We supply bench equipment to biology and clinical laboratories, whose staff mix closed sample tubes by hand dozens of times a day.
They ask for a small digital vortex mixer with a cup head, for one tube at a time.

1. Tubes: closed, held by hand at the cap, from 0.5 ml microtubes (8 mm across) to 50 ml tubes (30 mm across), up to 80 g full.
2. Motion: the tube's foot runs round a circle of 4 to 5 mm diameter. Speed is set in at least six repeatable steps, from 1,400 rpm or lower to 2,500 rpm or higher, and the chosen step is shown.
3. It starts when the tube is pressed down, with no more than 6 N on an upright tube, and stops when the tube is lifted.
4. It stays where it is put on a dry bench at every speed.
5. It takes no more than 140 x 140 mm of bench and is no more than 50 mm high, so that the wrist stays low.
6. It weighs no more than 0.8 kg, as it is carried between cabinets in one hand.
7. It survives a hand leaning on the cup with 80 N.
8. It runs from our stock adapter: 12 V, 1 A, barrel plug 5.5 x 2.1 mm, centre positive.
9. Protection is IP42. It is wiped daily with water, mild detergent or 70% ethanol, and the surface that the tube touches comes off without tools for washing.
10. Speed can be set with gloved fingers.
11. It works at 5 to 40 °C, for up to 30 minutes at a stretch.
12. We need 10,000 a year.

We make small laboratory instruments, with our own assembly, electronics test, machine shop and prototype printing. Regular suppliers cover sheet metal, plastics, rubber, castings, turned and pressed parts, springs, finishing and circuit boards.

**Design reasoning**

**What the spinning tube does to the mixer**

1. I choose a 4.5 mm orbit, so the crank throw is 2.25 mm, and nine levels from 1,200 to 2,800 rpm, 200 rpm apart. One digit can show them.
2. I design for 0.1 kg, above the 80 g asked. If all of it follows the cup at 2,800 rpm (293 rad/s), the side load is 0.1 x 293² x 0.00225 = 19 N. For a leaning hand I take 100 N straight down.

**Fitting a motor under a low cup**

3. The motor drives the crank directly. The parts above its mounting face need 22.5 mm, and clearance, floor and feet below it need 7.5 mm. At the 50 mm limit that leaves 20 mm, so a can motor 38 mm long cannot stand upright. Beside the cup it would need a belt and a second shaft. A flat brushless motor, 42 mm across and 12 mm high, fits on the cup's axis and keeps the mixer at 42 mm.
4. The motor gives 5 W, or 5 / 293 = 17 mN m at top speed. It draws 9.5 W, or 0.8 A, which the adapter can supply.

**Sensing the press without a sliding crank**

5. The cup could slide on a splined shaft above a fixed motor, but that joint would have to slide while it turns at 2,800 rpm and carries the drive torque. Instead the whole drive sinks 1.5 mm on two 5 mm ground posts, and its guides do not turn.
6. The zinc carrier holds the motor, a 12 x 21 x 5 bearing and four flanged bushes. The bushes span 15 mm on each post. Their 0.1 mm play allows 0.1 / 15 rad, or 0.4 degrees, of rock. It also absorbs the growth of a carrier 20 K warmer than the base: 57 mm x 27e-6 x 20 = 0.03 mm.
7. A push passes from the platform through the crank bearing, eccentric and support bearing into the carrier, past the motor's own bearings. With 100 N at the crank's 2.25 mm offset, up to 54 N lands on the base at one post. The carrier's 12.4 x 2.5 mm neck, 9 mm from that post, sees 54 x 9 / 12.9 = 38 MPa.
8. A screw in the carrier's arm trips a sealed microswitch after 0.9 mm. The bush flanges land on the base 0.6 mm later and spare the switch. Two springs lift the drive again.

**Keeping 0.7 kg from walking**

9. The head weighs about 15 g. A tube held at its cap swings about the hand, so roughly a third of its mass follows the cup. For a full 50 ml tube of 65 g, the unbalance is (15 + 22) x 2.25 = 83 g mm, or 7 N at top speed. The feet grip with about (6.9 + 4.2) x 0.8 = 9 N, taking friction as 0.8. That margin is too thin for a damp bench.
10. The eccentric therefore carries a half-disc counterweight that leaves 84 g mm. A microtube then leaves (84 - 34) g mm, or 4.3 N, and a 0.1 kg tube about 2 N.
11. The base is the ballast. In plastic it would weigh about a sixth as much and need a separate weight, so I cast it in zinc with a 4.5 mm floor.

**Sealing an opening whose middle moves**

12. A running gap round the cup would let drips in. A flat rubber diaphragm 8.1 mm wide would stretch 2.25 / 8.1 = 28% on every turn. A silicone skirt with a 0.6 mm fold bends instead. I estimate 8 to 9% strain, still to be tested.
13. The skirt's collar, stretched 9% on the platform, also stops the cup from spinning. Its outer bead is squeezed from 3.0 to 2.4 mm.
14. The cup is a separate silicone piece that snaps over the platform and peels off. Its dimple takes small tips and its 25 mm dish steadies large tubes.

**Controls under an unbroken face**

15. Push buttons and a window would need holes and seals. Two touch springs sense a finger through the cover, and the LED digit shines through a skin 0.9 mm thick. An opaque mask with one well per segment keeps the segments apart.

**Making 10,000 a year**

- Base and carrier: zinc die castings with draft and cored holes. Post holes, bearing seat and bush bores are machined afterwards.
- Cover (PC-ABS), light mask (PC) and clamp ring (PBT-GF30): injection moulded, with draft on the deeper faces and no undercuts.
- Platform: injection moulded in PBT-GF30 with slides for its groove, then bored for the bearing.
- Cup and skirt: compression moulded silicone, with undercuts shallow enough to strip.
- Eccentric: pressed and sintered steel, with every step facing the pressing direction. Journal and pin are ground.
- Return springs: coiled from 0.7 mm wire.
- Control board: 1.6 mm FR4.
- Bought: motor, two bearings, posts, bushes, switch, display, touch springs, socket with its nut, clips, feet, screws and washers.

**Closing it up, cup last**

1. Press the posts into the base. Fit the socket, its nut and the cable clips, then screw down the finished board.
2. Press the bushes into the carrier, start the trip screw in its arm and screw the motor under it. Press the support bearing on the eccentric, bond it into the carrier, and tighten the set screw while the eccentric rests on that bearing.
3. Press the crank bearing into the platform, swage the rim over it, and bond it on the crank pin.
4. Place the springs, lower the drive, and fit the stop washers and screws. Set the trip screw and connect the leads.
5. Put the skirt and clamp ring into the cover, lower the cover and screw it on from below. Stick on the feet.
6. Roll the skirt's collar over the platform's cone into its groove and push on the cup.

**Check against the brief**

1. Tubes: the cup's shape suits the range. Steady holding at speed is to be tested.
2. Motion: the orbit at the platform is 4.5 mm, or about 4.8 mm with the guides' play and 4.9 mm with the most that C11 allows, against 4 to 5 mm. The tube's foot in the soft cup is to be tested; beyond 5 mm, the throw must shrink. Nine levels from 1,200 to 2,800 rpm are to be tested under load.
3. Start force: about 4.2 N estimated on an upright tube, to be tested. A tube leaning 30 degrees needs about 7 N, because the bushes rub. Once the tube is lifted, an estimated 1.4 N or more raises the cup and opens the switch; the stop is to be tested too.
4. Staying put: at most 4.3 N against about 9 N of grip with hand-held tubes, to be tested. A 0.1 kg load fixed rigidly to the cup would leave 15 N and make the mixer walk. I accept this, since tubes are held by hand.
5. Size: met, 123 x 123 x 42 mm over feet and cup, without the adapter's plug at the rear. The 140 mm limit leaves the plug 17 mm behind the housing. Its length must be measured; if it sticks out further, the socket must move inward.
6. Mass: met, 0.70 kg of the 0.8 kg allowed.
7. Leaning hand: to be tested. The carrier's neck sees only 38 MPa at 100 N, or 61 MPa if the push is at the cup's edge, against about 200 MPa yield strength, but the platform's 1.6 mm centre and a push at the cup's edge need a press test.
8. Supply: met at the motor's rated load, about 0.85 A in all from the 1 A adapter. The starting current is to be tested. The socket suits the 5.5 x 2.1 mm plug; its wiring must be checked for centre positive.
9. IP42 and wiping: to be tested. Tool-free removal of the cup is met: only a silicone lip holds it, which stretches 12% to come off.
10. Gloved setting: to be tested.
11. Temperature and 30-minute runs: to be tested, together with the fold's fatigue life. Under the full side load the motor's bearings see an estimated 21 N of their 25 N rating.
12. Volume: every shaped piece has a repeatable tooled process. Not costed.

One habit remains: the cup always parks 2.25 mm off centre, wherever the crank stops.

design.py (build123d, millimetres) builds the pieces and their assembly, and ends with product, the parts list, where each made piece names the folder of its shop programs. Its other words: bodies: what moves as one, the first standing still; joins: how the copies of a body hold; joints: a tree, each at 0 in the pose drawn; after: joints that move first; stops: copies that meet at the end of a range; followers: pushed along until they touch; springs: their two ends; order: each copy with the way it comes from, and how far; show: about six seconds of the product at work; set: formed after fitting; along: threaded on before the wire is fixed; bends: pressed aside as the other moves; carries: the load of its use; yearly: how many are made in a year; spec: the ratings, loads, sizes and flows of such a product; harnesses: wires and cables with their ends, holds and runs, cut to length.

FILE: design.py
"""Flat press-to-start vortex mixer with touch keys and a level digit."""
from functools import cache
from math import cos, pi, radians, sin, tan

from build123d import *


# Housing. Outlines are rows of (z, half width, fullness): 2 is a circle, 4.1 the rounded square.
HALF, FULL, HEIGHT = 61.5, 4.1, 42
SEAM, SEAM_GAP, WALL = 21.4, 0.3, 2
UNDER, FLOOR, LIP_TOP = 2.5, 7, 23.3
BASE_OUT = [(UNDER, 45, FULL), (14.2, 60.4, FULL), (SEAM - 1.2, HALF - 0.03, FULL), (SEAM, HALF, FULL)]
BASE_IN = [(FLOOR, 42.5, FULL), (FLOOR + 0.7, 44.5, FULL), (16.5, 57.3, FULL), (LIP_TOP + 1, 57.6, FULL)]
BASE_LIP = [(SEAM, 59, FULL), (LIP_TOP, 58.9, FULL)]
COVER_SIDE = [(SEAM + SEAM_GAP, HALF, FULL), (SEAM + 1.2, HALF - 0.03, FULL), (25.2, 61, FULL)]
COVER_EDGE = [COVER_SIDE[-1], (25.8, 60.6, FULL), (26.1, 60, FULL)]
COVER_TOP = [COVER_EDGE[-1], (27.7, 53, 2.9), (30.1, 45.5, 2.1), (33.5, 38, 2)]
CASE_SCREWS = [(x, y) for x in (-47, 47) for y in (-36, 36)]
CASE_SEAT, CASE_JOINT, CASE_WELL, CASE_HOLE = 15.7, 17, 6.6, 3.4
FEET = [(x, y) for x in (-33, 33) for y in (-33, 33)]
FOOT_D, FOOT_H = 12, 3
JACK_X, JACK_Y, JACK_Z, JACK_WALL, JACK_HOLE = -20, 47, 13, 3, 8.2  # panel socket for a 5.5 x 2.1 barrel plug
NICHE_W, NICHE_TOP, SPOT_D = 14, 19.2, 11
NUT_SLOT, NUT_SLOT_W, POCKET_Z = 15, 8, 5  # room for the socket's nut, as deep as the motor's pocket

# Cup and skirt, in rows of (r, z, corner radius)
SKIRT_R, EDGE_Z, RIDGE_R, RIDGE_Z, PAD_R, DIMPLE_Z = 38, 33.2, 26, 38.6, 18.8, 37.6
FOLD_R, FOLD_Z, FOLD_WALL, SKIRT_WALL = 21.9, 34.4, 0.6, 1  # the fold's floor lies under the cup's rim
CLAMP_Z, RING_TOP, BEAD_R, SQUEEZE = 26.7, 24.3, 39.9, 0.3  # the bead is squeezed from both sides, 20% in all
RING_Z, RING_R, RING_SCREW_R, SPIGOT_TOP = 22, 41, 43.4, 31.8
NECK_R, NECK_Z, LIP_Z, HEAD_R, HEAD_Z, HEAD_TOP = 12.5, 35, 36.9, 13.8, 37.9, 40.4  # the platform's groove and head
HEAD_GRIP, COLLAR_GRIP = 0.15, 1  # stretch of the cup and of the skirt's inner collar, which stays tight against the fold's pull
COLLAR_R = NECK_R - COLLAR_GRIP + 2.3
SEAT = [(0, DIMPLE_Z - 1.3, 0), (1.8, DIMPLE_Z - 1.3, 2), (8.4, 39.8, 2)]  # where the cup lies on the platform

# Drive, on the skirt's axis
THROW, STROKE = 2.25, 1.5  # 4.5 mm orbit
CRANK_ANGLE = -60
CARRIER_Z, PLATE_T, PLATE_R, LEDGE, BOSS_D = 19.5, 2.5, 20.5, 1.2, 26
ARM_W, ARM_Y, ARM_Z, ARM_T, TRIP_D, TRIP_L = 8, -22.7, 26.5, 3, 2.5, 4
MOTOR_D, MOTOR_H, MOTOR_SCREW_R, PILOT_D, SHAFT_D, SHAFT_FLAT = 42, 12, 16.5, 18, 4, 1.5
BEARING_D, BEARING_OD, BEARING_W = 12, 21, 5  # ISO 15 bearing 6801, one in the carrier and one in the platform
SUPPORT_Z, BEARING_Z, CRANK_TOP, LEAD_IN = CARRIER_Z + LEDGE, 29.7, 34.2, 0.3
JOURNAL_D, SEAT_D = BEARING_D + 0.01, BEARING_OD + 0.04  # in the carrier: inner ring pressed (m5), outer ring bonded where it centres itself
PIN_D, HOUSING_D = BEARING_D - 0.02, BEARING_OD - 0.1  # in the platform: inner ring bonded, outer ring pressed
WEIGHT_Z, WEIGHT_R, WEIGHT_T, HUB_D, SHOULDER_D, SET_D, SET_Z = 26.1, 21.5, 2.4, 18, 14.2, 2.5, 31.6
POST_R, POST_Z, POST_D, POST_L, POST_FOOT, POST_HOLE = 28.5, 11.5, 5, 24, 4, 4.97  # ground posts, pressed into reamed blind holes; they end below the skirt's swing
POST_TOP, POST_THREAD = POST_FOOT + POST_L, 7
BUSH_D, BUSH_L, FLANGE_D, BUSH_FLANGE = 7, 5, 10, 1  # ISO 3547 sizes; two on each post, their flanges are the stops
BUSH_GRIP, BUSH_PLAY = 0.04, 0.1  # pressing in closes the bore by the grip; the play that is left (C11) lets the warm carrier slide on both posts
TOWER_Z, TOWER_TOP = POST_Z + STROKE + BUSH_FLANGE, POST_TOP - BUSH_FLANGE
BOARD_TAP = (2.5, 0.45, 5.2, 6)  # thread, pitch, tapped and drilled depth
SPRING_OD, SPRING_WIRE, SPRING_FREE, SPRING_L = 12.2, 0.7, 16.5, CARRIER_Z - FLOOR

# Controls
DIGIT, DIGIT_W, DIGIT_H, DIGIT_SLANT, BAR = (6.3, -49.3), 4.6, 7.2, 8, 0.95
SKIN, MASK_W, MASK_L = 0.9, 9.6, 10.4  # the cover is thinned over the digit, which glows through it
KEYS = [(20.3, -48.3), (34.5, -48.3)]  # minus and plus
BOARD_Z, BOARD_T, BOARD_HALF, BOARD_X, BOARD_REAR = 16.4, 1.6, 56.3, (-28, 40.5), -25
BOARD_TOP = BOARD_Z + BOARD_T
BOARD_HOLE, BOARD_SCREWS = 2.7, [(-22, -29.5), (-3.2, -52.2), (36, -29.5)]
DISPLAY_W, DISPLAY_L, DISPLAY_H = 7.6, 12.7, 5.1
SWITCH, SWITCH_H, PLUNGER_H = (0, -29.5), 5.5, 7.5
CLIPS, CLIP_H = [(-37.5, -14), (-31, 15)], 4
DISPLAY_PINS = [(x, 2.54 * k) for x in (-2.54, 2.54) for k in range(2, -3, -1)]
SWITCH_PINS = [(-5.08, 0), (5.08, 0)]
TOUCH_OD, TOUCH_WIRE, TOUCH_HOLE = 8, 0.4, 0.8
TOUCH_SEAT = Pos(0, 0, 26.1) * Rot(10, 0, 0)  # slopes with the cover's face

UP = (Align.CENTER, Align.CENTER, Align.MIN)
DOWN = (Align.CENTER, Align.CENTER, Align.MAX)


def around(centre, r, count, start):
    turns = [radians(start + 360 * k / count) for k in range(count)]
    return [(centre[0] + r * cos(a), centre[1] + r * sin(a)) for a in turns]


CRANK = around((0, 0), THROW, 1, CRANK_ANGLE)[0]
POSTS = around((0, 0), POST_R, 2, 30)
MOTOR_SCREWS = around((0, 0), MOTOR_SCREW_R, 3, 0)
RING_SCREWS = around((0, 0), RING_SCREW_R, 4, 45)
SET_SCREW = Pos(0, 0, SET_Z) * Rot(0, 90, 0)
# The underside of the carrier's arm, which steps over the board to the start switch, in rows of (y, z)
ARM_UNDER = [(ARM_Y - 1, CARRIER_Z), (ARM_Y - 2.7, CARRIER_Z + 2), (ARM_Y - 2.9, ARM_Z), (SWITCH[1] - ARM_W, ARM_Z)]


def at(places, z):
    return [Pos(x, y, z) for x, y in places]


def outline(z, half, full):
    points = [Vector(x, y) * (half / (abs(x) ** full + abs(y) ** full) ** (1 / full)) for x, y in around((0, 0), 1, 32, 90)]
    edge = Edge.make_spline(points + points[:1], [(-half * pi / 16, 0, 0)] * 2, parameters=list(range(33)), scale=False)
    return Pos(0, 0, z) * Face(Wire([edge]))


def lofted(rows, ruled=False):
    return Solid.make_loft([outline(*row).outer_wire() for row in rows], ruled)


def turned(rows):
    """A round body from rows of (r, z) or (r, z, corner radius)."""
    with BuildPart() as body:
        with BuildSketch(Plane.XZ):
            with BuildLine():
                FilletPolyline([row[:2] for row in rows], radius=[(*row, 0)[2] for row in rows], close=True)
            make_face()
        revolve()
    return body.part


def peg(d, z0, z1, draft=1):
    """d across at z0, narrowing toward z1."""
    return turned([(0, z0), (d / 2, z0), (d / 2 - abs(z1 - z0) * tan(radians(draft)), z1), (0, z1)])


def tapped(d, pitch, thread, depth):
    """A tapped hole, down from z = 0."""
    core = (d - pitch) / 2
    return turned([(0, 0), (d / 2, 0), (d / 2, -thread), (core, -thread), (core, -depth), (0, -depth - 0.6 * core)])


def niche(grow=0):
    """The recess under the rear edge that takes the plug."""
    with BuildPart() as body:
        with BuildSketch(Plane.XY.offset(NICHE_TOP + grow)):
            with Locations((JACK_X, JACK_Y + 10.5)):
                RectangleRounded(NICHE_W + 2 * grow, 20 + 2 * grow, 1 + grow)
        extrude(amount=-NICHE_TOP, taper=-1.5)
    return body.part


@cache
def make_base_casting():
    with BuildPart() as room:
        add(lofted(BASE_IN, ruled=True))
        add(turned([(0, POCKET_Z), (MOTOR_D / 2 + 1.2, POCKET_Z, 1), (MOTOR_D / 2 + 1.4, FLOOR + 1), (0, FLOOR + 1)]))
        with Locations(POSTS):
            add(peg(FLANGE_D, POST_Z, UNDER, -2), mode=Mode.SUBTRACT)
            add(peg(POST_D - 0.8, POST_Z, POST_FOOT + 0.5, 3))
        with Locations(BOARD_SCREWS):
            add(peg(6, BOARD_Z, UNDER, -2), mode=Mode.SUBTRACT)
        with Locations(CASE_SCREWS):
            add(peg(CASE_WELL + 3.6, CASE_JOINT, UNDER, -2), mode=Mode.SUBTRACT)
        with BuildSketch(Plane.XY.offset(SEAM - 0.2)):
            with Locations((JACK_X, JACK_Y - JACK_WALL + 9.8)):
                RectangleRounded(NICHE_W + 5, 20, 2)
        extrude(amount=-SEAM, taper=-2, mode=Mode.SUBTRACT)
    with BuildPart() as base:
        add(lofted(BASE_OUT, ruled=True))
        add(lofted(BASE_LIP))
        add(room, mode=Mode.SUBTRACT)
        add(niche(), mode=Mode.SUBTRACT)
        with Locations(CASE_SCREWS):
            add(peg(CASE_WELL, CASE_SEAT, 0, -2), mode=Mode.SUBTRACT)
            add(peg(CASE_HOLE, CASE_JOINT, CASE_SEAT, -3), mode=Mode.SUBTRACT)
        with Locations(FEET):
            add(peg(FOOT_D + 0.4, FOOT_H, 0, -10), mode=Mode.SUBTRACT)
    return base.part


def make_base():
    with BuildPart() as base:
        add(make_base_casting())
        with Locations(at(POSTS, POST_FOOT)):
            Cylinder(POST_D / 2 - 0.1, 1, align=UP, mode=Mode.SUBTRACT)
        with Locations(at(POSTS, POST_FOOT + 0.5)):
            Cylinder(POST_HOLE / 2, POST_Z, align=UP, mode=Mode.SUBTRACT)
        with Locations(at(BOARD_SCREWS, BOARD_Z)):
            add(tapped(*BOARD_TAP), mode=Mode.SUBTRACT)
        with Locations(Pos(JACK_X, JACK_Y, JACK_Z) * Rot(90, 0, 0)):
            Cylinder(JACK_HOLE / 2, JACK_WALL + 1, align=UP, mode=Mode.SUBTRACT)
            Cylinder(SPOT_D / 2, 2, align=DOWN, mode=Mode.SUBTRACT)
        with BuildSketch(Plane.XY.offset(POCKET_Z)):
            with Locations((JACK_X, JACK_Y - JACK_WALL - NUT_SLOT_W / 2)):
                SlotCenterToCenter(NUT_SLOT, NUT_SLOT_W)
        extrude(amount=SEAM, mode=Mode.SUBTRACT)
    return base.part


@cache
def cover_body():
    with BuildPart() as body:
        add(lofted(COVER_SIDE, ruled=True))
        add(lofted(COVER_EDGE))
        add(lofted(COVER_TOP))
    return body.part


@cache
def under_cover(depth):
    """All that lies this far or more below the cover's face."""
    top = [(z - depth, half, full) for z, half, full in COVER_TOP]
    top[0] = (top[0][0], HALF - depth - 0.2, FULL)
    with BuildPart() as body:
        add(lofted([(SEAM - 1, HALF - depth, FULL), top[0]]))
        add(lofted(top))
    return body.part


def mask_block(grow=0):
    with BuildPart() as block:
        with BuildSketch(Plane.XY.offset(BOARD_TOP + DISPLAY_H)):
            with Locations(DIGIT):
                RectangleRounded(MASK_W + 2 * grow, MASK_L + 2 * grow, 1 + grow)
        extrude(amount=10, taper=1)
    return block.part


def make_cover():
    """The keys are capacitive, their outlines printed, and the digit shines through, so the face is unbroken."""
    with BuildPart() as room:
        add(under_cover(WALL))
        add(turned([(0, CLAMP_Z), (BEAD_R - 0.1, CLAMP_Z), (BEAD_R, 29.4, 1), (BEAD_R + 1.8, 31), (0, HEIGHT)]), mode=Mode.SUBTRACT)
        add(mask_block(0.5) & under_cover(SKIN))
        with Locations(RING_SCREWS):
            add(peg(4.6, RING_TOP, HEIGHT, -0.7), mode=Mode.SUBTRACT)
        with Locations(KEYS), Locations(TOUCH_SEAT):  # flat seats for the touch springs
            add(peg(TOUCH_OD + 2, 0, 3, -20), mode=Mode.SUBTRACT)
            add(peg(TOUCH_OD + 2, 0, -2, -20))
    with BuildPart() as cover:
        add(cover_body())
        add(room, mode=Mode.SUBTRACT)
        add(turned([(0, CLAMP_Z), (SKIRT_R + 0.15, CLAMP_Z), (SKIRT_R, EDGE_Z), (BEAD_R, EDGE_Z), (0, HEIGHT)]), mode=Mode.SUBTRACT)
        with Locations(CASE_SCREWS):
            add(peg(5.8, CASE_JOINT, 26.5, -0.7))
            add(peg(2.3, CASE_JOINT, 25.8, 0.5), mode=Mode.SUBTRACT)
        with Locations(RING_SCREWS):
            add(peg(1.75, RING_TOP, 29.5, 0.5), mode=Mode.SUBTRACT)
    return cover.part


def make_light_mask():
    """Caps the display. One opaque, reflecting well for each segment and the point leads its light up to the cover's skin."""
    face, lean = BOARD_TOP + DISPLAY_H, tan(radians(DIGIT_SLANT))
    with BuildPart() as mask:
        add(mask_block() & under_cover(SKIN + 0.15))
        with BuildSketch(Plane.XY.offset(face - 1.2)):
            with Locations(DIGIT):
                RectangleRounded(MASK_W + 0.4, DISPLAY_L + 2.4, 0.6)
        extrude(amount=2.4, taper=1)
        with Locations((*DIGIT, face)):
            Box(DISPLAY_W + 0.1, DISPLAY_L + 0.1, 2, align=DOWN, mode=Mode.SUBTRACT)
        with BuildSketch(Plane((*DIGIT, face))):
            with Locations([(y * lean, y) for y in (-DIGIT_H / 2, 0, DIGIT_H / 2)]):
                SlotOverall(DIGIT_W - 1.3, BAR)
            with Locations([(x + y * lean, y) for x in (-DIGIT_W / 2, DIGIT_W / 2) for y in (-DIGIT_H / 4, DIGIT_H / 4)]):
                SlotOverall(DIGIT_H / 2 - 1.3, BAR, rotation=90 - DIGIT_SLANT)
            with Locations((DIGIT_W / 2 + BAR, -DIGIT_H / 2)):
                Circle(BAR / 2)
        extrude(amount=8, taper=-0.5, mode=Mode.SUBTRACT)
    return mask.part


def make_cup():
    """Pushed over the platform's cone from outside, last of all; it peels off for washing. Its lip keeps the skirt's collar down."""
    face = [(0, DIMPLE_Z, 0), (1.4, DIMPLE_Z, 4.5), (7.8, 41.1, 0), (12.5, HEIGHT, 0),  # dimple and dish, for tubes to 30 mm
            (15.8, 41.8, 16), (PAD_R, 40.9, 0.5), (PAD_R, 40, 0.5)]
    neck, head = NECK_R - HEAD_GRIP, HEAD_R - HEAD_GRIP
    back = [(head + 2.2, HEAD_Z + 0.5, 1), (head + 1.4, LIP_Z, 0.4), (neck + 0.6, LIP_Z), (neck, HEAD_Z - 0.3), (neck, HEAD_Z),
            (head, HEAD_Z), (head, HEAD_Z + 0.5), (neck - 0.2, HEAD_TOP, 0.5)]
    return turned(face + back + SEAT[::-1])


def make_skirt():
    """The diaphragm that seals the housing and keeps the platform from spinning. Its top edge presses on the cover's bore, so that spills stay out of the joint."""
    # Drawn as moulded: in the platform's groove its inner collar is stretched and follows the crank, one throw off the middle
    bore, collar, low, inner = NECK_R - COLLAR_GRIP, COLLAR_R, FOLD_Z - FOLD_WALL, SKIRT_R - SKIRT_WALL
    grip = [(bore, NECK_Z, 0.5), (bore, LIP_Z + 0.1, 0.5), (collar, LIP_Z + 0.1, 0.5), (collar, NECK_Z + FOLD_WALL, 0.4),
            (collar + 1.3, NECK_Z + FOLD_WALL, 1.2), (collar + 2.2, FOLD_Z, 1.2)]
    face = [(FOLD_R - 0.6, FOLD_Z, 1.5), (FOLD_R, 36.9, 1.5), (RIDGE_R, RIDGE_Z, 1.5), (SKIRT_R + SQUEEZE, EDGE_Z + 0.2, 0.3)]
    rim = [(SKIRT_R + SQUEEZE, EDGE_Z - 0.8), (SKIRT_R + 0.05, SPIGOT_TOP - 1), (SKIRT_R + 0.05, CLAMP_Z + SQUEEZE),
           (BEAD_R, CLAMP_Z + SQUEEZE, 1.3), (BEAD_R, RING_TOP - SQUEEZE, 1.3), (inner, RING_TOP - SQUEEZE, 1.3)]
    back = [(inner, EDGE_Z - 0.3, 0.5), (RIDGE_R, RIDGE_Z - SKIRT_WALL, 1), (FOLD_R + 0.5, 36.45, 0.9), (FOLD_R - 0.1, low, 2.1),
            (collar + 1.9, low, 1.8), (collar + 1, NECK_Z, 0.6)]
    return turned(grip + face + rim + back)


def make_clamp_ring():
    """Lands on the cover's bosses, squeezes the skirt's bead and backs its wall. Glass fibre keeps it from sagging between the screws."""
    bore, spigot = SKIRT_R - 2.4, SKIRT_R - SKIRT_WALL + 0.05
    with BuildPart() as ring:
        with BuildSketch(Plane.XY.offset(RING_Z)):
            Circle(RING_R)
            with PolarLocations(RING_SCREW_R - 2.5, 4, 45):
                SlotCenterToCenter(5, 7.6)
            with Locations(RING_SCREWS):
                Circle(1.3, mode=Mode.SUBTRACT)
        extrude(amount=RING_TOP - RING_Z)
        add(turned([(0, RING_TOP), (spigot + 0.4, RING_TOP), (spigot, RING_TOP + 0.4), (spigot - 0.1, SPIGOT_TOP, 0.4), (0, SPIGOT_TOP)]))
        add(peg(2 * bore, RING_Z, SPIGOT_TOP, -0.7), mode=Mode.SUBTRACT)
    return ring.part


def make_platform(swaged=True, stock=0):
    """Skirt and cup pass over its cone into the groove. The bearing's outer ring is pressed to a shoulder, and the rim is hot-swaged over it."""
    r, shoulder = HOUSING_D / 2, BEARING_Z + BEARING_W
    reach, height = (0.7, 0.6) if swaged else (0, 1)
    head = [(NECK_R - 0.2, HEAD_TOP, 0.5), (HEAD_R, HEAD_Z + 0.5), (HEAD_R, HEAD_Z), (NECK_R, HEAD_Z, 0.3), (NECK_R, NECK_Z, 0.3)]
    barrel = [(HEAD_R, NECK_Z, 0.3), (HEAD_R, NECK_Z - 1.2, 0.3), (r + 2.1, NECK_Z - 1.2, 0.5), (r + 2, BEARING_Z), (r + 0.9, BEARING_Z)]
    rim = [(r + 0.9, BEARING_Z - height), (r - reach - stock, BEARING_Z - height)]
    lip = [(r - reach, BEARING_Z), (r, BEARING_Z)] if swaged else []
    inside = [(r - 1.3 * stock, shoulder, 0.2), (r - 0.9, shoulder), (r - 1, HEAD_Z + 0.2, 0.6), (8.5, HEAD_Z + 0.2), (2.2, shoulder, 2), (0, shoulder)]
    return turned(SEAT + head + barrel + rim + lip + inside)


def make_eccentric_blank(stock=0):
    """The journal turns in the carrier's bearing, which takes the push; the crank pin lies toward +x.
    The half disc balances bearing, platform and cup, and the third of a full 50 ml tube that follows the cup while a hand holds its cap."""
    journal, pin, shoulder, collar = JOURNAL_D / 2 + stock, PIN_D / 2 + stock, SHOULDER_D / 2, SUPPORT_Z + BEARING_W
    with BuildPart() as blank:
        with BuildSketch(Plane.XY.offset(WEIGHT_Z)) as weight:
            Circle(WEIGHT_R)
            Rectangle(WEIGHT_R, 2 * WEIGHT_R, align=(Align.MAX, Align.CENTER), mode=Mode.INTERSECT)
            with Locations((THROW, 0)):
                Circle(HUB_D / 2)
            fillet(weight.vertices().filter_by(lambda v: abs(v.X) < 0.01), 2)
        extrude(amount=WEIGHT_T)
        add(turned([(0, SUPPORT_Z), (journal, SUPPORT_Z), (journal, collar), (shoulder, collar), (shoulder + 0.1, WEIGHT_Z), (0, WEIGHT_Z)]))
        with Locations((THROW, 0)):
            add(turned([(0, WEIGHT_Z + WEIGHT_T), (shoulder, WEIGHT_Z + WEIGHT_T), (shoulder, BEARING_Z), (pin, BEARING_Z), (pin, CRANK_TOP), (0, CRANK_TOP)]))
        if not stock:
            ends = blank.edges().group_by(Axis.Z)
            chamfer(ends[0] + ends[-1], LEAD_IN)
        Cylinder(SHAFT_D / 2 - stock, HEIGHT, align=UP, mode=Mode.SUBTRACT)
    return blank.part


def make_eccentric():
    """The set screw is sunk in the crank pin, where the bearing covers it."""
    with BuildPart() as eccentric:
        add(make_eccentric_blank())
        with Locations(SET_SCREW):
            Cylinder(SET_D / 2, HUB_D, align=UP, mode=Mode.SUBTRACT)
    return eccentric.part


@cache
def make_carrier_casting():
    top, boss_top = CARRIER_Z + PLATE_T, SUPPORT_Z + BEARING_W - 0.4
    with BuildPart() as carrier:
        with BuildSketch(Plane.XY.offset(CARRIER_Z)) as plate:
            Circle(PLATE_R)
            SlotCenterPoint((0, 0), POSTS[0], SPRING_OD + 0.2)
            SlotCenterPoint((0, SWITCH[1] / 2), SWITCH, ARM_W)
            fillet(plate.vertices().filter_by(lambda v: abs(v.X ** 2 + v.Y ** 2 - PLATE_R ** 2) < 0.1 and abs(v.Y) > 0.01), 2.5)
        extrude(amount=ARM_Z + ARM_T - CARRIER_Z, taper=1.5)
        with BuildSketch(Plane.YZ):
            Polygon((POST_R, CARRIER_Z), (POST_R, top), (ARM_Y, top), (ARM_Y - 0.3, ARM_Z + ARM_T), (ARM_UNDER[-1][0], ARM_Z + ARM_T), *ARM_UNDER[::-1], align=None)
        extrude(amount=HALF, both=True, mode=Mode.INTERSECT)
        add(turned([(0, top - 0.2), (BOSS_D / 2 + 0.6, top - 0.2), (BOSS_D / 2 + 0.6, top), (BOSS_D / 2, top, 0.5), (BOSS_D / 2 - 0.1, boss_top, 0.5), (0, boss_top)]))
        add(peg(SEAT_D - 0.9, SUPPORT_Z + 0.3, boss_top, -3), mode=Mode.SUBTRACT)
        add(peg(PILOT_D - 0.7, CARRIER_Z, top, -3), mode=Mode.SUBTRACT)
        with Locations(MOTOR_SCREWS):
            add(peg(3.4, CARRIER_Z, top, -3), mode=Mode.SUBTRACT)
        with Locations(POSTS):
            for end in (TOWER_Z, TOWER_TOP):
                add(peg(FLANGE_D, end, CARRIER_Z, -1.2))
                add(peg(BUSH_D - 1.4, CARRIER_Z, end, -2.5), mode=Mode.SUBTRACT)
    return carrier.part


def make_carrier():
    """Of zinc like the base, so that towers and posts grow alike when warm."""
    with BuildPart() as carrier:
        add(make_carrier_casting())
        Cylinder(PILOT_D / 2, HEIGHT, align=UP, mode=Mode.SUBTRACT)
        with Locations((0, 0, SUPPORT_Z)):
            Cylinder(SEAT_D / 2, BEARING_W, align=UP, mode=Mode.SUBTRACT)
        with Locations(POSTS):
            Cylinder(BUSH_D / 2, HEIGHT, align=UP, mode=Mode.SUBTRACT)
        with Locations(SWITCH):
            Cylinder(TRIP_D / 2, HEIGHT, align=UP, mode=Mode.SUBTRACT)
    return carrier.part


def make_return_spring():
    with BuildPart() as spring:
        Cylinder(SPRING_OD / 2, SPRING_L, align=UP)
        Cylinder(SPRING_OD / 2 - SPRING_WIRE, SPRING_L, align=UP, mode=Mode.SUBTRACT)
    return spring.part


def make_board():
    with BuildPart() as board:
        with BuildSketch():
            add(outline(0, BOARD_HALF, FULL))
            with Locations((BOARD_X[0], BOARD_REAR)):
                RectangleRounded(BOARD_X[1] - BOARD_X[0], HALF, 2, align=(Align.MIN, Align.MAX), mode=Mode.INTERSECT)
            with Locations(BOARD_SCREWS):
                Circle(BOARD_HOLE / 2, mode=Mode.SUBTRACT)
            for part, pins, d in ((DIGIT, DISPLAY_PINS, 0.8), (SWITCH, SWITCH_PINS, 1.2)):
                with Locations(part), Locations(pins):
                    Circle(d / 2, mode=Mode.SUBTRACT)
            with Locations(KEYS):
                Circle(TOUCH_HOLE / 2, mode=Mode.SUBTRACT)
        extrude(amount=BOARD_T)
    return board.part


# Bought parts
def make_motor_stator():
    with BuildPart() as stator:
        Cylinder(MOTOR_SCREW_R + 3, 4.2, align=DOWN)
        Cylinder(PILOT_D / 2 - 0.01, LEDGE - 0.4, align=UP)
        with Locations((0, 0, -3.2)):
            Cylinder(MOTOR_D / 2, 1, align=DOWN)
        with Locations((-MOTOR_D / 2, 0, -1.7)):
            Box(10, 10, 2.5, align=DOWN)
        Cylinder(SHAFT_D / 2 + 0.05, 10, mode=Mode.SUBTRACT)
        with Locations(MOTOR_SCREWS):
            Cylinder(1.5, 4.1, align=DOWN, mode=Mode.SUBTRACT)
    return stator.part


def make_motor_rotor():
    shaft, end = SHAFT_D / 2 - 0.005, CRANK_TOP - 0.3 - CARRIER_Z
    with BuildPart() as rotor:
        add(turned([(0, -MOTOR_H), (MOTOR_D / 2, -MOTOR_H, 1), (MOTOR_D / 2, -4.7), (shaft, -4.7), (shaft, end), (0, end)]))
        with Locations((SHAFT_FLAT, 0, end)):
            Box(2, SHAFT_D, 4.5, align=(Align.MIN, Align.CENTER, Align.MAX), mode=Mode.SUBTRACT)
    return rotor.part


def screw(d, length, head_d, head_h, tip=0.3):
    return turned([(0, -length), (max(d / 2 - tip, 0.25), -length), (d / 2, -length + tip), (d / 2, 0), (head_d / 2, 0),
                   (head_d / 2, head_h, head_h / 2), (0, head_h)])


def make_guide_post():
    r = POST_D / 2
    return turned([(0, 0), (r - 0.5, 0), (r, 0.5), (r, POST_L - 0.3), (r - 0.3, POST_L), (1.5, POST_L), (1.5, POST_L - POST_THREAD), (0, POST_L - POST_THREAD - 1)])


def make_guide_bush():
    bore, outer = (POST_D + BUSH_PLAY + BUSH_GRIP) / 2, (BUSH_D + BUSH_GRIP) / 2
    return turned([(bore, 0), (FLANGE_D / 2, 0), (FLANGE_D / 2, BUSH_FLANGE), (outer, BUSH_FLANGE), (outer, BUSH_L - 0.4), (outer - 0.2, BUSH_L), (bore, BUSH_L)])


def make_touch_spring():
    """A coil with a flat spiral at its top and a leg through the board, as pressed by the cover."""
    r, leg = TOUCH_OD / 2, TOUCH_WIRE / 2
    with BuildPart() as spring:
        add(turned([(0, BOARD_Z - 1), (leg, BOARD_Z - 1), (leg, BOARD_TOP), (r, BOARD_TOP), (r, HEIGHT), (r - TOUCH_WIRE, HEIGHT),
                    (r - TOUCH_WIRE, BOARD_TOP + TOUCH_WIRE), (0, BOARD_TOP + TOUCH_WIRE)]))
        split(bisect_by=Plane(TOUCH_SEAT), keep=Keep.BOTTOM)
        with Locations(TOUCH_SEAT):
            Cylinder(r - leg, TOUCH_WIRE, align=DOWN)
            Cylinder(1, TOUCH_WIRE, align=DOWN, mode=Mode.SUBTRACT)
    return spring.part


def make_switch_body():
    with BuildPart() as body:
        Box(13.3, 5.3, SWITCH_H, align=UP)
        with Locations((0, 0, SWITCH_H)):
            Cylinder(1.1, 4, align=DOWN, mode=Mode.SUBTRACT)
        with Locations(SWITCH_PINS):
            Cylinder(0.45, 3, align=DOWN)
    return body.part


def make_display():
    with BuildPart() as display:
        Box(DISPLAY_W, DISPLAY_L, DISPLAY_H, align=UP)
        with Locations(DISPLAY_PINS):
            Cylinder(0.25, 2.4, align=DOWN)
    return display.part


def make_switch_plunger():
    return turned([(0, SWITCH_H - 2), (1.05, SWITCH_H - 2), (1.05, PLUNGER_H, 0.5), (0, PLUNGER_H)])


def make_cable_clip():
    with BuildPart() as clip:
        Box(9, 10, 1.2, align=UP)
        with BuildSketch(Plane.XZ):
            with Locations((0, CLIP_H)):
                Circle(3)
                Circle(1.7, mode=Mode.SUBTRACT)
        extrude(amount=2, both=True)
    return clip.part


def ring(bore, outer, height, corner=0):
    return turned([(bore / 2, 0), (outer / 2, 0, corner), (outer / 2, height, corner), (bore / 2, height)])


def nut(d, flats, height):
    with BuildPart() as part:
        with BuildSketch():
            RegularPolygon(flats / 2, 6, major_radius=False)
            Circle(d / 2, mode=Mode.SUBTRACT)
        extrude(amount=height)
    return part.part


def copies(name, count):
    return [f"{name}-{k + 1}" for k in range(count)]


def put(names, way, travel):
    return {"put": names, "from": way, "travel": travel}


if __name__ == "__main__":
    bush, spring, touch, post = make_guide_bush(), make_return_spring(), make_touch_spring(), make_guide_post()
    button_screw, board_screw, washer = screw(3, 6, 5.7, 1.65), screw(2.5, 6, 5, 2.1), ring(3.2, 7, 0.5)
    inner_ring, outer_ring = ring(BEARING_D, 14.9, BEARING_W), ring(15.1, BEARING_OD, BEARING_W, 0.3)
    crank, bearings = Rot(0, 0, CRANK_ANGLE), [Pos(*CRANK, BEARING_Z), Pos(0, 0, SUPPORT_Z)]
    bushes = at(POSTS, TOWER_Z - BUSH_FLANGE) + [place * Rot(180, 0, 0) for place in at(POSTS, POST_TOP)]
    ring_screw, case_screw = Rot(180, 0, 0) * screw(2.2, 7, 4, 1.5), Rot(180, 0, 0) * screw(2.9, 9.5, 5.5, 2.4, 2.3)
    clip, foot = make_cable_clip(), turned([(0, 0), (FOOT_D / 2, 0), (5, -FOOT_H), (0, -FOOT_H)])
    jack = turned([(0, -13), (3.25, -13), (3.25, -8), (4, -8), (4, 0), (5, 0), (5, 2), (2.85, 2), (2.85, -7), (1, -7), (1, 0.5), (0, 0.5)])
    assembly = Compound(children=[
        make_base(),  # Base-1
        make_cover(),  # Cover-1
        make_light_mask(),  # Light mask-1
        Pos(*CRANK) * make_cup(),  # Cup-1
        make_skirt(),  # Skirt-1
        make_clamp_ring(),  # Clamp ring-1
        Pos(*CRANK) * make_platform(),  # Platform-1
        crank * make_eccentric(),  # Eccentric-1
        make_carrier(),  # Carrier-1
        *[place * bush for place in bushes],  # Guide bush
        Pos(*SWITCH, BOARD_TOP + PLUNGER_H + TRIP_L) * Cylinder(TRIP_D / 2, TRIP_L, align=DOWN),  # Trip screw-1
        *[place * spring for place in at(POSTS, FLOOR)],  # Return spring
        *[place * post for place in at(POSTS, POST_FOOT)],  # Guide post
        *[place * washer for place in at(POSTS, POST_TOP)],  # Stop washer
        *[place * button_screw for place in at(POSTS, POST_TOP + 0.5)],  # Stop screw
        Pos(0, 0, CARRIER_Z) * make_motor_stator(),  # Motor stator-1
        Pos(0, 0, CARRIER_Z) * crank * make_motor_rotor(),  # Motor rotor-1
        *[place * button_screw for place in at(MOTOR_SCREWS, CARRIER_Z + PLATE_T)],  # Motor screw
        crank * SET_SCREW * Pos(0, 0, SHAFT_FLAT + 6) * Cylinder(SET_D / 2, 6, align=DOWN),  # Set screw-1
        *[place * inner_ring for place in bearings],  # Bearing inner ring
        *[place * outer_ring for place in bearings],  # Bearing outer ring
        Pos(0, 0, BOARD_Z) * make_board(),  # Board-1
        *[place * board_screw for place in at(BOARD_SCREWS, BOARD_TOP)],  # Board screw
        Pos(*DIGIT, BOARD_TOP) * make_display(),  # LED display-1
        Pos(*SWITCH, BOARD_TOP) * make_switch_body(),  # Start switch-1
        Pos(*SWITCH, BOARD_TOP) * make_switch_plunger(),  # Switch plunger-1
        *[place * touch for place in at(KEYS, 0)],  # Touch spring
        Pos(JACK_X, JACK_Y, JACK_Z) * Rot(-90, 0, 0) * jack,  # Supply socket-1
        Pos(JACK_X, JACK_Y - JACK_WALL, JACK_Z) * Rot(90, 0, 0) * nut(8, 13, 4),  # Socket nut-1
        *[place * clip for place in at(CLIPS, FLOOR)],  # Cable clip
        *[place * ring_screw for place in at(RING_SCREWS, RING_Z)],  # Ring screw
        *[place * case_screw for place in at(CASE_SCREWS, CASE_SEAT)],  # Case screw
        *[place * foot for place in at(FEET, FOOT_H)],  # Foot
    ])


ABOVE, BELOW = [0, 0, 1], [0, 0, -1]
MOTOR = "flat brushless motor 42 x 12, 12 V, 9.5 W in, 5 W out, 2800 rpm, ball bearings for 25 N radial, with leads"
MICROSWITCH = "sealed microswitch 13.3 x 5.3, trips at 0.9 of 2 mm, 0.75 N"
LOCKED = [(copies("Motor screw", 3), "Motor stator-1"), (["Set screw-1"], "Eccentric-1"), (["Trip screw-1"], "Carrier-1"),
          (["Socket nut-1"], "Supply socket-1"), (copies("Board screw", 3), "Base-1"),
          (["Stop screw-1"], "Guide post-1"), (["Stop screw-2"], "Guide post-2")]
product = {
    "name": "Digital vortex mixer",
    "yearly": 10000,
    "pieces": {
        "Base": {"folder": "base", "material": "zinc", "finish": "#66666c paint"},
        "Cover": {"folder": "cover", "material": "PC-ABS", "finish": "#e9e9ec plastic"},  # a light-diffusing grade
        "Light mask": {"folder": "light_mask", "material": "PC", "finish": "white plastic"},
        "Cup": {"folder": "cup", "material": "silicone", "finish": "#6a8bd0 rubber"},
        "Skirt": {"folder": "skirt", "material": "silicone", "finish": "#6a8bd0 rubber"},
        "Clamp ring": {"folder": "clamp_ring", "material": "PBT-GF30", "finish": "black plastic"},
        "Platform": {"folder": "platform", "material": "PBT-GF30", "finish": "black plastic", "set": True},
        "Eccentric": {"folder": "eccentric", "material": "sintered steel", "finish": "blackened steel"},
        "Carrier": {"folder": "carrier", "material": "zinc", "finish": "zinc"},
        "Return spring": {"folder": "return_spring", "material": "spring steel", "finish": "steel"},
        "Board": {"folder": "board", "material": "FR4", "finish": "green plastic"},
        "Guide post": {"bought": "hardened ground shaft 5 h6 x 24, one end tapped M3", "material": "steel", "finish": "steel", "grams": 3.3,
                       "threads": [{"male": False, "d": 3, "pitch": 0.5, "from": [0, 0, POST_L], "to": [0, 0, POST_L - POST_THREAD]}]},
        "Guide bush": {"bought": "flanged plain bush 5 x 7 x 5, self-lubricating polymer, bore C11 as fitted", "material": "acetal", "finish": "grey plastic", "grams": 0.2},  # fitted with grease
        "Stop washer": {"bought": "ISO7089 M3"},
        "Stop screw": {"bought": "ISO7380 M3x6"},
        "Touch spring": {"bought": "touch-key spring 8 x 11 free, spiral top, solder leg", "material": "spring steel", "finish": "tin", "grams": 0.2},
        "Motor stator": {"bought": MOTOR, "material": "aluminium", "finish": "aluminium", "grams": 35,
                         "threads": [{"male": False, "d": 3, "pitch": 0.5, "from": [*p, 0], "to": [*p, -4.1]} for p in MOTOR_SCREWS]},
        "Motor rotor": {"bought": MOTOR, "material": "steel", "finish": "zinc steel", "grams": 30},
        "Motor screw": {"bought": "ISO7380 M3x6"},
        "Set screw": {"bought": "ISO4026 M2.5x6"},  # tightened while the eccentric rests on its bearing, so that no push reaches the motor
        "Trip screw": {"bought": "ISO4026 M2.5x4"},  # set once the drive is in, so that the switch trips 0.6 before the stop
        "Bearing inner ring": {"bought": "BEARING 6801"},
        "Bearing outer ring": {"bought": "BEARING 6801"},
        "Board screw": {"bought": "ISO7045 M2.5x6"},
        "LED display": {"bought": "white seven-segment LED display 7.6 x 12.7, digit 8 mm, common cathode, 0.2 W", "material": "epoxy", "finish": "white plastic", "grams": 1},
        "Start switch": {"bought": MICROSWITCH, "material": "PBT", "finish": "black plastic", "grams": 0.7},
        "Switch plunger": {"bought": MICROSWITCH, "material": "acetal", "finish": "red plastic", "grams": 0.1},
        "Supply socket": {"bought": "JACK 5.5x2.1"},  # the 12 V adapter, with the mains side and its fuse, is not drawn
        "Socket nut": {"bought": "ISO4035 M8x1"},
        "Cable clip": {"bought": "self-adhesive cable clip for 3.5 mm", "material": "PA6", "finish": "white plastic", "grams": 0.3},
        "Ring screw": {"bought": "blunt pan-head screw for plastics 2.2 x 7", "material": "steel", "finish": "zinc steel", "grams": 0.25,
                       "threads": [{"male": True, "d": 2.2, "pitch": -0.98, "from": [0, 0, 0], "to": [0, 0, -7]}]},
        "Case screw": {"bought": "TAPPING 2.9x9.5"},
        "Foot": {"bought": "FOOT 12x3"},
    },
    "bodies": {
        "housing": ["Base-1"],
        "carrier": ["Carrier-1", *copies("Guide bush", 4), "Trip screw-1", "Motor stator-1", *copies("Motor screw", 3), "Bearing outer ring-2"],
        "rotor": ["Motor rotor-1", "Eccentric-1", "Set screw-1", *copies("Bearing inner ring", 2)],
        "head": ["Platform-1", "Bearing outer ring-1", "Cup-1"],
        "plunger": ["Switch plunger-1"],
    },
    "joins": [
        *[[p, "Base-1", "press"] for p in copies("Guide post", 2)], *[[b, "Carrier-1", "press"] for b in copies("Guide bush", 4)],
        ["Bearing inner ring-2", "Eccentric-1", "press"], ["Bearing outer ring-2", "Carrier-1", "glue"],  # retaining compound
        ["Bearing outer ring-1", "Platform-1", "press"], ["Platform-1", "Bearing outer ring-1", "stake"],
        ["Bearing inner ring-1", "Eccentric-1", "glue"],  # retaining compound of medium strength, which a puller parts
        ["Cup-1", "Platform-1", "snap"], ["Light mask-1", "LED display-1", "glue"],
        *[[s, held, "glue"] for screws, held in LOCKED for s in screws],
        *[[c, "Board-1", "solder"] for c in ("LED display-1", "Start switch-1", *copies("Touch spring", 2))],
        *[[f, "Base-1", "glue"] for f in (*copies("Cable clip", 2), *copies("Foot", 4))],
    ],
    "joints": [
        {"name": "press", "type": "slide", "on": "housing", "moves": "carrier", "at": [0, 0, CARRIER_Z], "axis": BELOW, "range": [0, STROKE]},
        {"name": "motor", "type": "hinge", "on": "carrier", "moves": "rotor", "at": [0, 0, CARRIER_Z], "axis": ABOVE},
        # Not free: the skirt keeps the head from spinning, so this hinge turns back as far as the motor turns on
        {"name": "orbit", "type": "hinge", "on": "rotor", "moves": "head", "at": [*CRANK, BEARING_Z], "axis": ABOVE},
        {"name": "switch", "type": "slide", "on": "housing", "moves": "plunger", "at": [*SWITCH, BOARD_TOP + PLUNGER_H], "axis": BELOW, "range": [0, 2]},
    ],
    "stops": [{"joint": "press", "at": 0, "between": ["Guide bush-3", "Stop washer-1"]},
              {"joint": "press", "at": STROKE, "between": ["Guide bush-1", "Base-1"]}],
    "bends": [["Skirt-1", "Platform-1"], ["Skirt-1", "Cup-1"]],  # the throw takes an even 2.2 N all round
    "followers": [{"joint": "switch", "between": ["Switch plunger-1", "Trip screw-1"], "toward": -1}],
    "springs": [{"copy": c, "from": ["housing", [*p, FLOOR]], "to": ["carrier", [*p, FLOOR + SPRING_L]]} for c, p in zip(copies("Return spring", 2), POSTS)],
    "harnesses": [{
        "name": "Leads", "after": "Stop screw-2",
        "ends": {"supply": {"board": "Board-1", "ref": "J1"}, "drive": {"board": "Board-1", "ref": "J2"},
                 "socket": {"on": "Supply socket-1", "by": "solder", "at": [JACK_X, JACK_Y - 13, JACK_Z], "out": [0, -1, 0], "row": [1, 0, 0], "pitch": 3},
                 "motor": {"on": "Motor stator-1", "by": "lead", "at": [-MOTOR_D / 2 - 5, 0, CARRIER_Z - 3], "out": [-1, 0, 0], "row": [0, 1, 0], "pitch": 1.6}},
        "holds": {name: {"by": c, "at": [*p, FLOOR + CLIP_H], "along": [0, -1, 0]} for name, c, p in zip(("front", "rear"), copies("Cable clip", 2), CLIPS)},
        "runs": [["socket", 24, "rear", 31, "front"], ["motor", 29, "front"], ["front", 36, "supply"], ["front", 47, "drive"]],
        "wires": [["+12V_IN", "socket.1", "supply.1", "AWG24 red", 0.85], ["GND", "socket.2", "supply.2", "AWG24 black", 0.85],
                  *[[net, f"motor.{k}", f"drive.{k}", f"AWG26 silicone {colour}", 0.8]
                    for k, (net, colour) in enumerate([("W", "blue"), ("V", "green"), ("U", "yellow"), ("STAR", "white")], 1)]],
    }],
    "order": [
        {"put": ["Base-1"]}, put(copies("Guide post", 2), ABOVE, 10),
        put(["Socket nut-1"], ABOVE, 20), put(["Supply socket-1"], [0, 1, 0], 30), put(copies("Cable clip", 2), ABOVE, 20),
        {"group": "board", "steps": [{"put": ["Board-1"]}, put(["Start switch-1", "Switch plunger-1"], ABOVE, 10),
                                     put(["LED display-1", *copies("Touch spring", 2)], ABOVE, 10), put(["Light mask-1"], ABOVE, 10)]},
        put(["@board"], ABOVE, 20), put(copies("Board screw", 3), ABOVE, 20),
        {"group": "drive", "steps": [
            {"put": ["Carrier-1"]}, put(copies("Guide bush", 4)[:2], BELOW, 8), put(copies("Guide bush", 4)[2:], ABOVE, 8),
            put(["Trip screw-1"], ABOVE, 10), put(["Motor stator-1", "Motor rotor-1"], BELOW, 20), put(copies("Motor screw", 3), ABOVE, 20),
            {"group": "crank", "steps": [{"put": ["Eccentric-1"]}, put(["Bearing inner ring-2", "Bearing outer ring-2"], BELOW, 10)]},
            put(["@crank"], ABOVE, 15), put(["Set screw-1"], [c / THROW for c in CRANK] + [0], 12),
            {"group": "head", "steps": [{"put": ["Bearing inner ring-1", "Bearing outer ring-1"]}, put(["Platform-1"], ABOVE, 10)]},
            put(["@head"], ABOVE, 10)]},
        put(copies("Return spring", 2), ABOVE, 25), put(["@drive"], ABOVE, 30),
        put(copies("Stop washer", 2), ABOVE, 10), put(copies("Stop screw", 2), ABOVE, 15),
        {"group": "top", "steps": [{"put": ["Cover-1"]}, put(["Skirt-1"], BELOW, 30),
                                   put(["Clamp ring-1"], BELOW, 20), put(copies("Ring screw", 4), BELOW, 15)]},
        put(["@top"], ABOVE, 30), put(copies("Case screw", 4), BELOW, 25), put(copies("Foot", 4), BELOW, 5),
        put(["Cup-1"], ABOVE, 10),  # once a finger has rolled the skirt's collar over the bare cone into the groove
    ],
    "show": [{"light": True, "seconds": 0.8}, {"move": {"press": STROKE}, "seconds": 0.6},
             {"move": {"motor": 2880, "orbit": -2880}, "seconds": 4, "steady": True}, {"move": {"press": 0}, "seconds": 0.6}],
    "carries": [{"on": ["Platform-1"], "newtons": 30}],
    "spec": {
        "size": [2 * HALF, 2 * HALF, HEIGHT], "grams": 700, "volts": 12, "watts": 9.5, "rpm": 2800, "ip": 42,
        "mates": [], "wetted": [], "meets": ["water", "ethanol"], "range_c": [5, 40],  # the dimple follows no standard; the sample stays in its tube
        "loads": [{"on": "Platform-1", "newtons": 19, "way": [1, 0, 0], "at": [*CRANK, HEAD_TOP]},  # 0.1 kg at top speed
                  {"on": "Platform-1", "newtons": 100, "way": BELOW, "at": [*CRANK, SEAT[0][1]]}],  # a hand's full force
        "acts": [
            {"act": "lift", "mate": "bench", "grip": "Base-1", "at": [HALF, 0, SEAM - 2], "curve": [[0, 6.9], [50, 6.9]], "source": "worked"},
            {"act": "plug in", "mate": "barrel plug 5.5 x 2.1", "grip": "Supply socket-1", "at": [JACK_X, JACK_Y + 2, JACK_Z], "hold": "Base-1",
             "by": ["the socket's contact spring"], "curve": [[0, 0], [4, 8], [6, 5], [9, 6]], "source": "usual"},  # the hand grips the plug
            {"act": "touch plus or minus", "mate": "fingertip", "grip": "Cover-1", "at": [*KEYS[1], 27.4], "hold": "Base-1",
             "by": ["capacitive key without travel"], "curve": [[0, 0], [0.1, 0.5]], "source": "usual"},  # only the fingertip gives
            {"act": "press tube into cup", "joint": "press", "from": 0, "to": STROKE, "grip": "Cup-1", "at": [*CRANK, DIMPLE_Z], "hold": "Base-1",
             "by": [*copies("Return spring", 2), "the skirt's fold", "the switch's spring"], "curve": [[0, 2.6], [0.9, 4.2], [1, 4], [STROKE, 4.7]], "source": "worked"},
            {"act": "let cup rise", "joint": "press", "from": STROKE, "to": 0, "grip": "Cup-1", "at": [*CRANK, DIMPLE_Z], "hold": "Base-1",
             "by": [*copies("Return spring", 2), "the skirt's fold", "the switch's spring"], "curve": [[STROKE, -3.5], [0, -1.4]], "source": "worked"},
        ],
    },
}
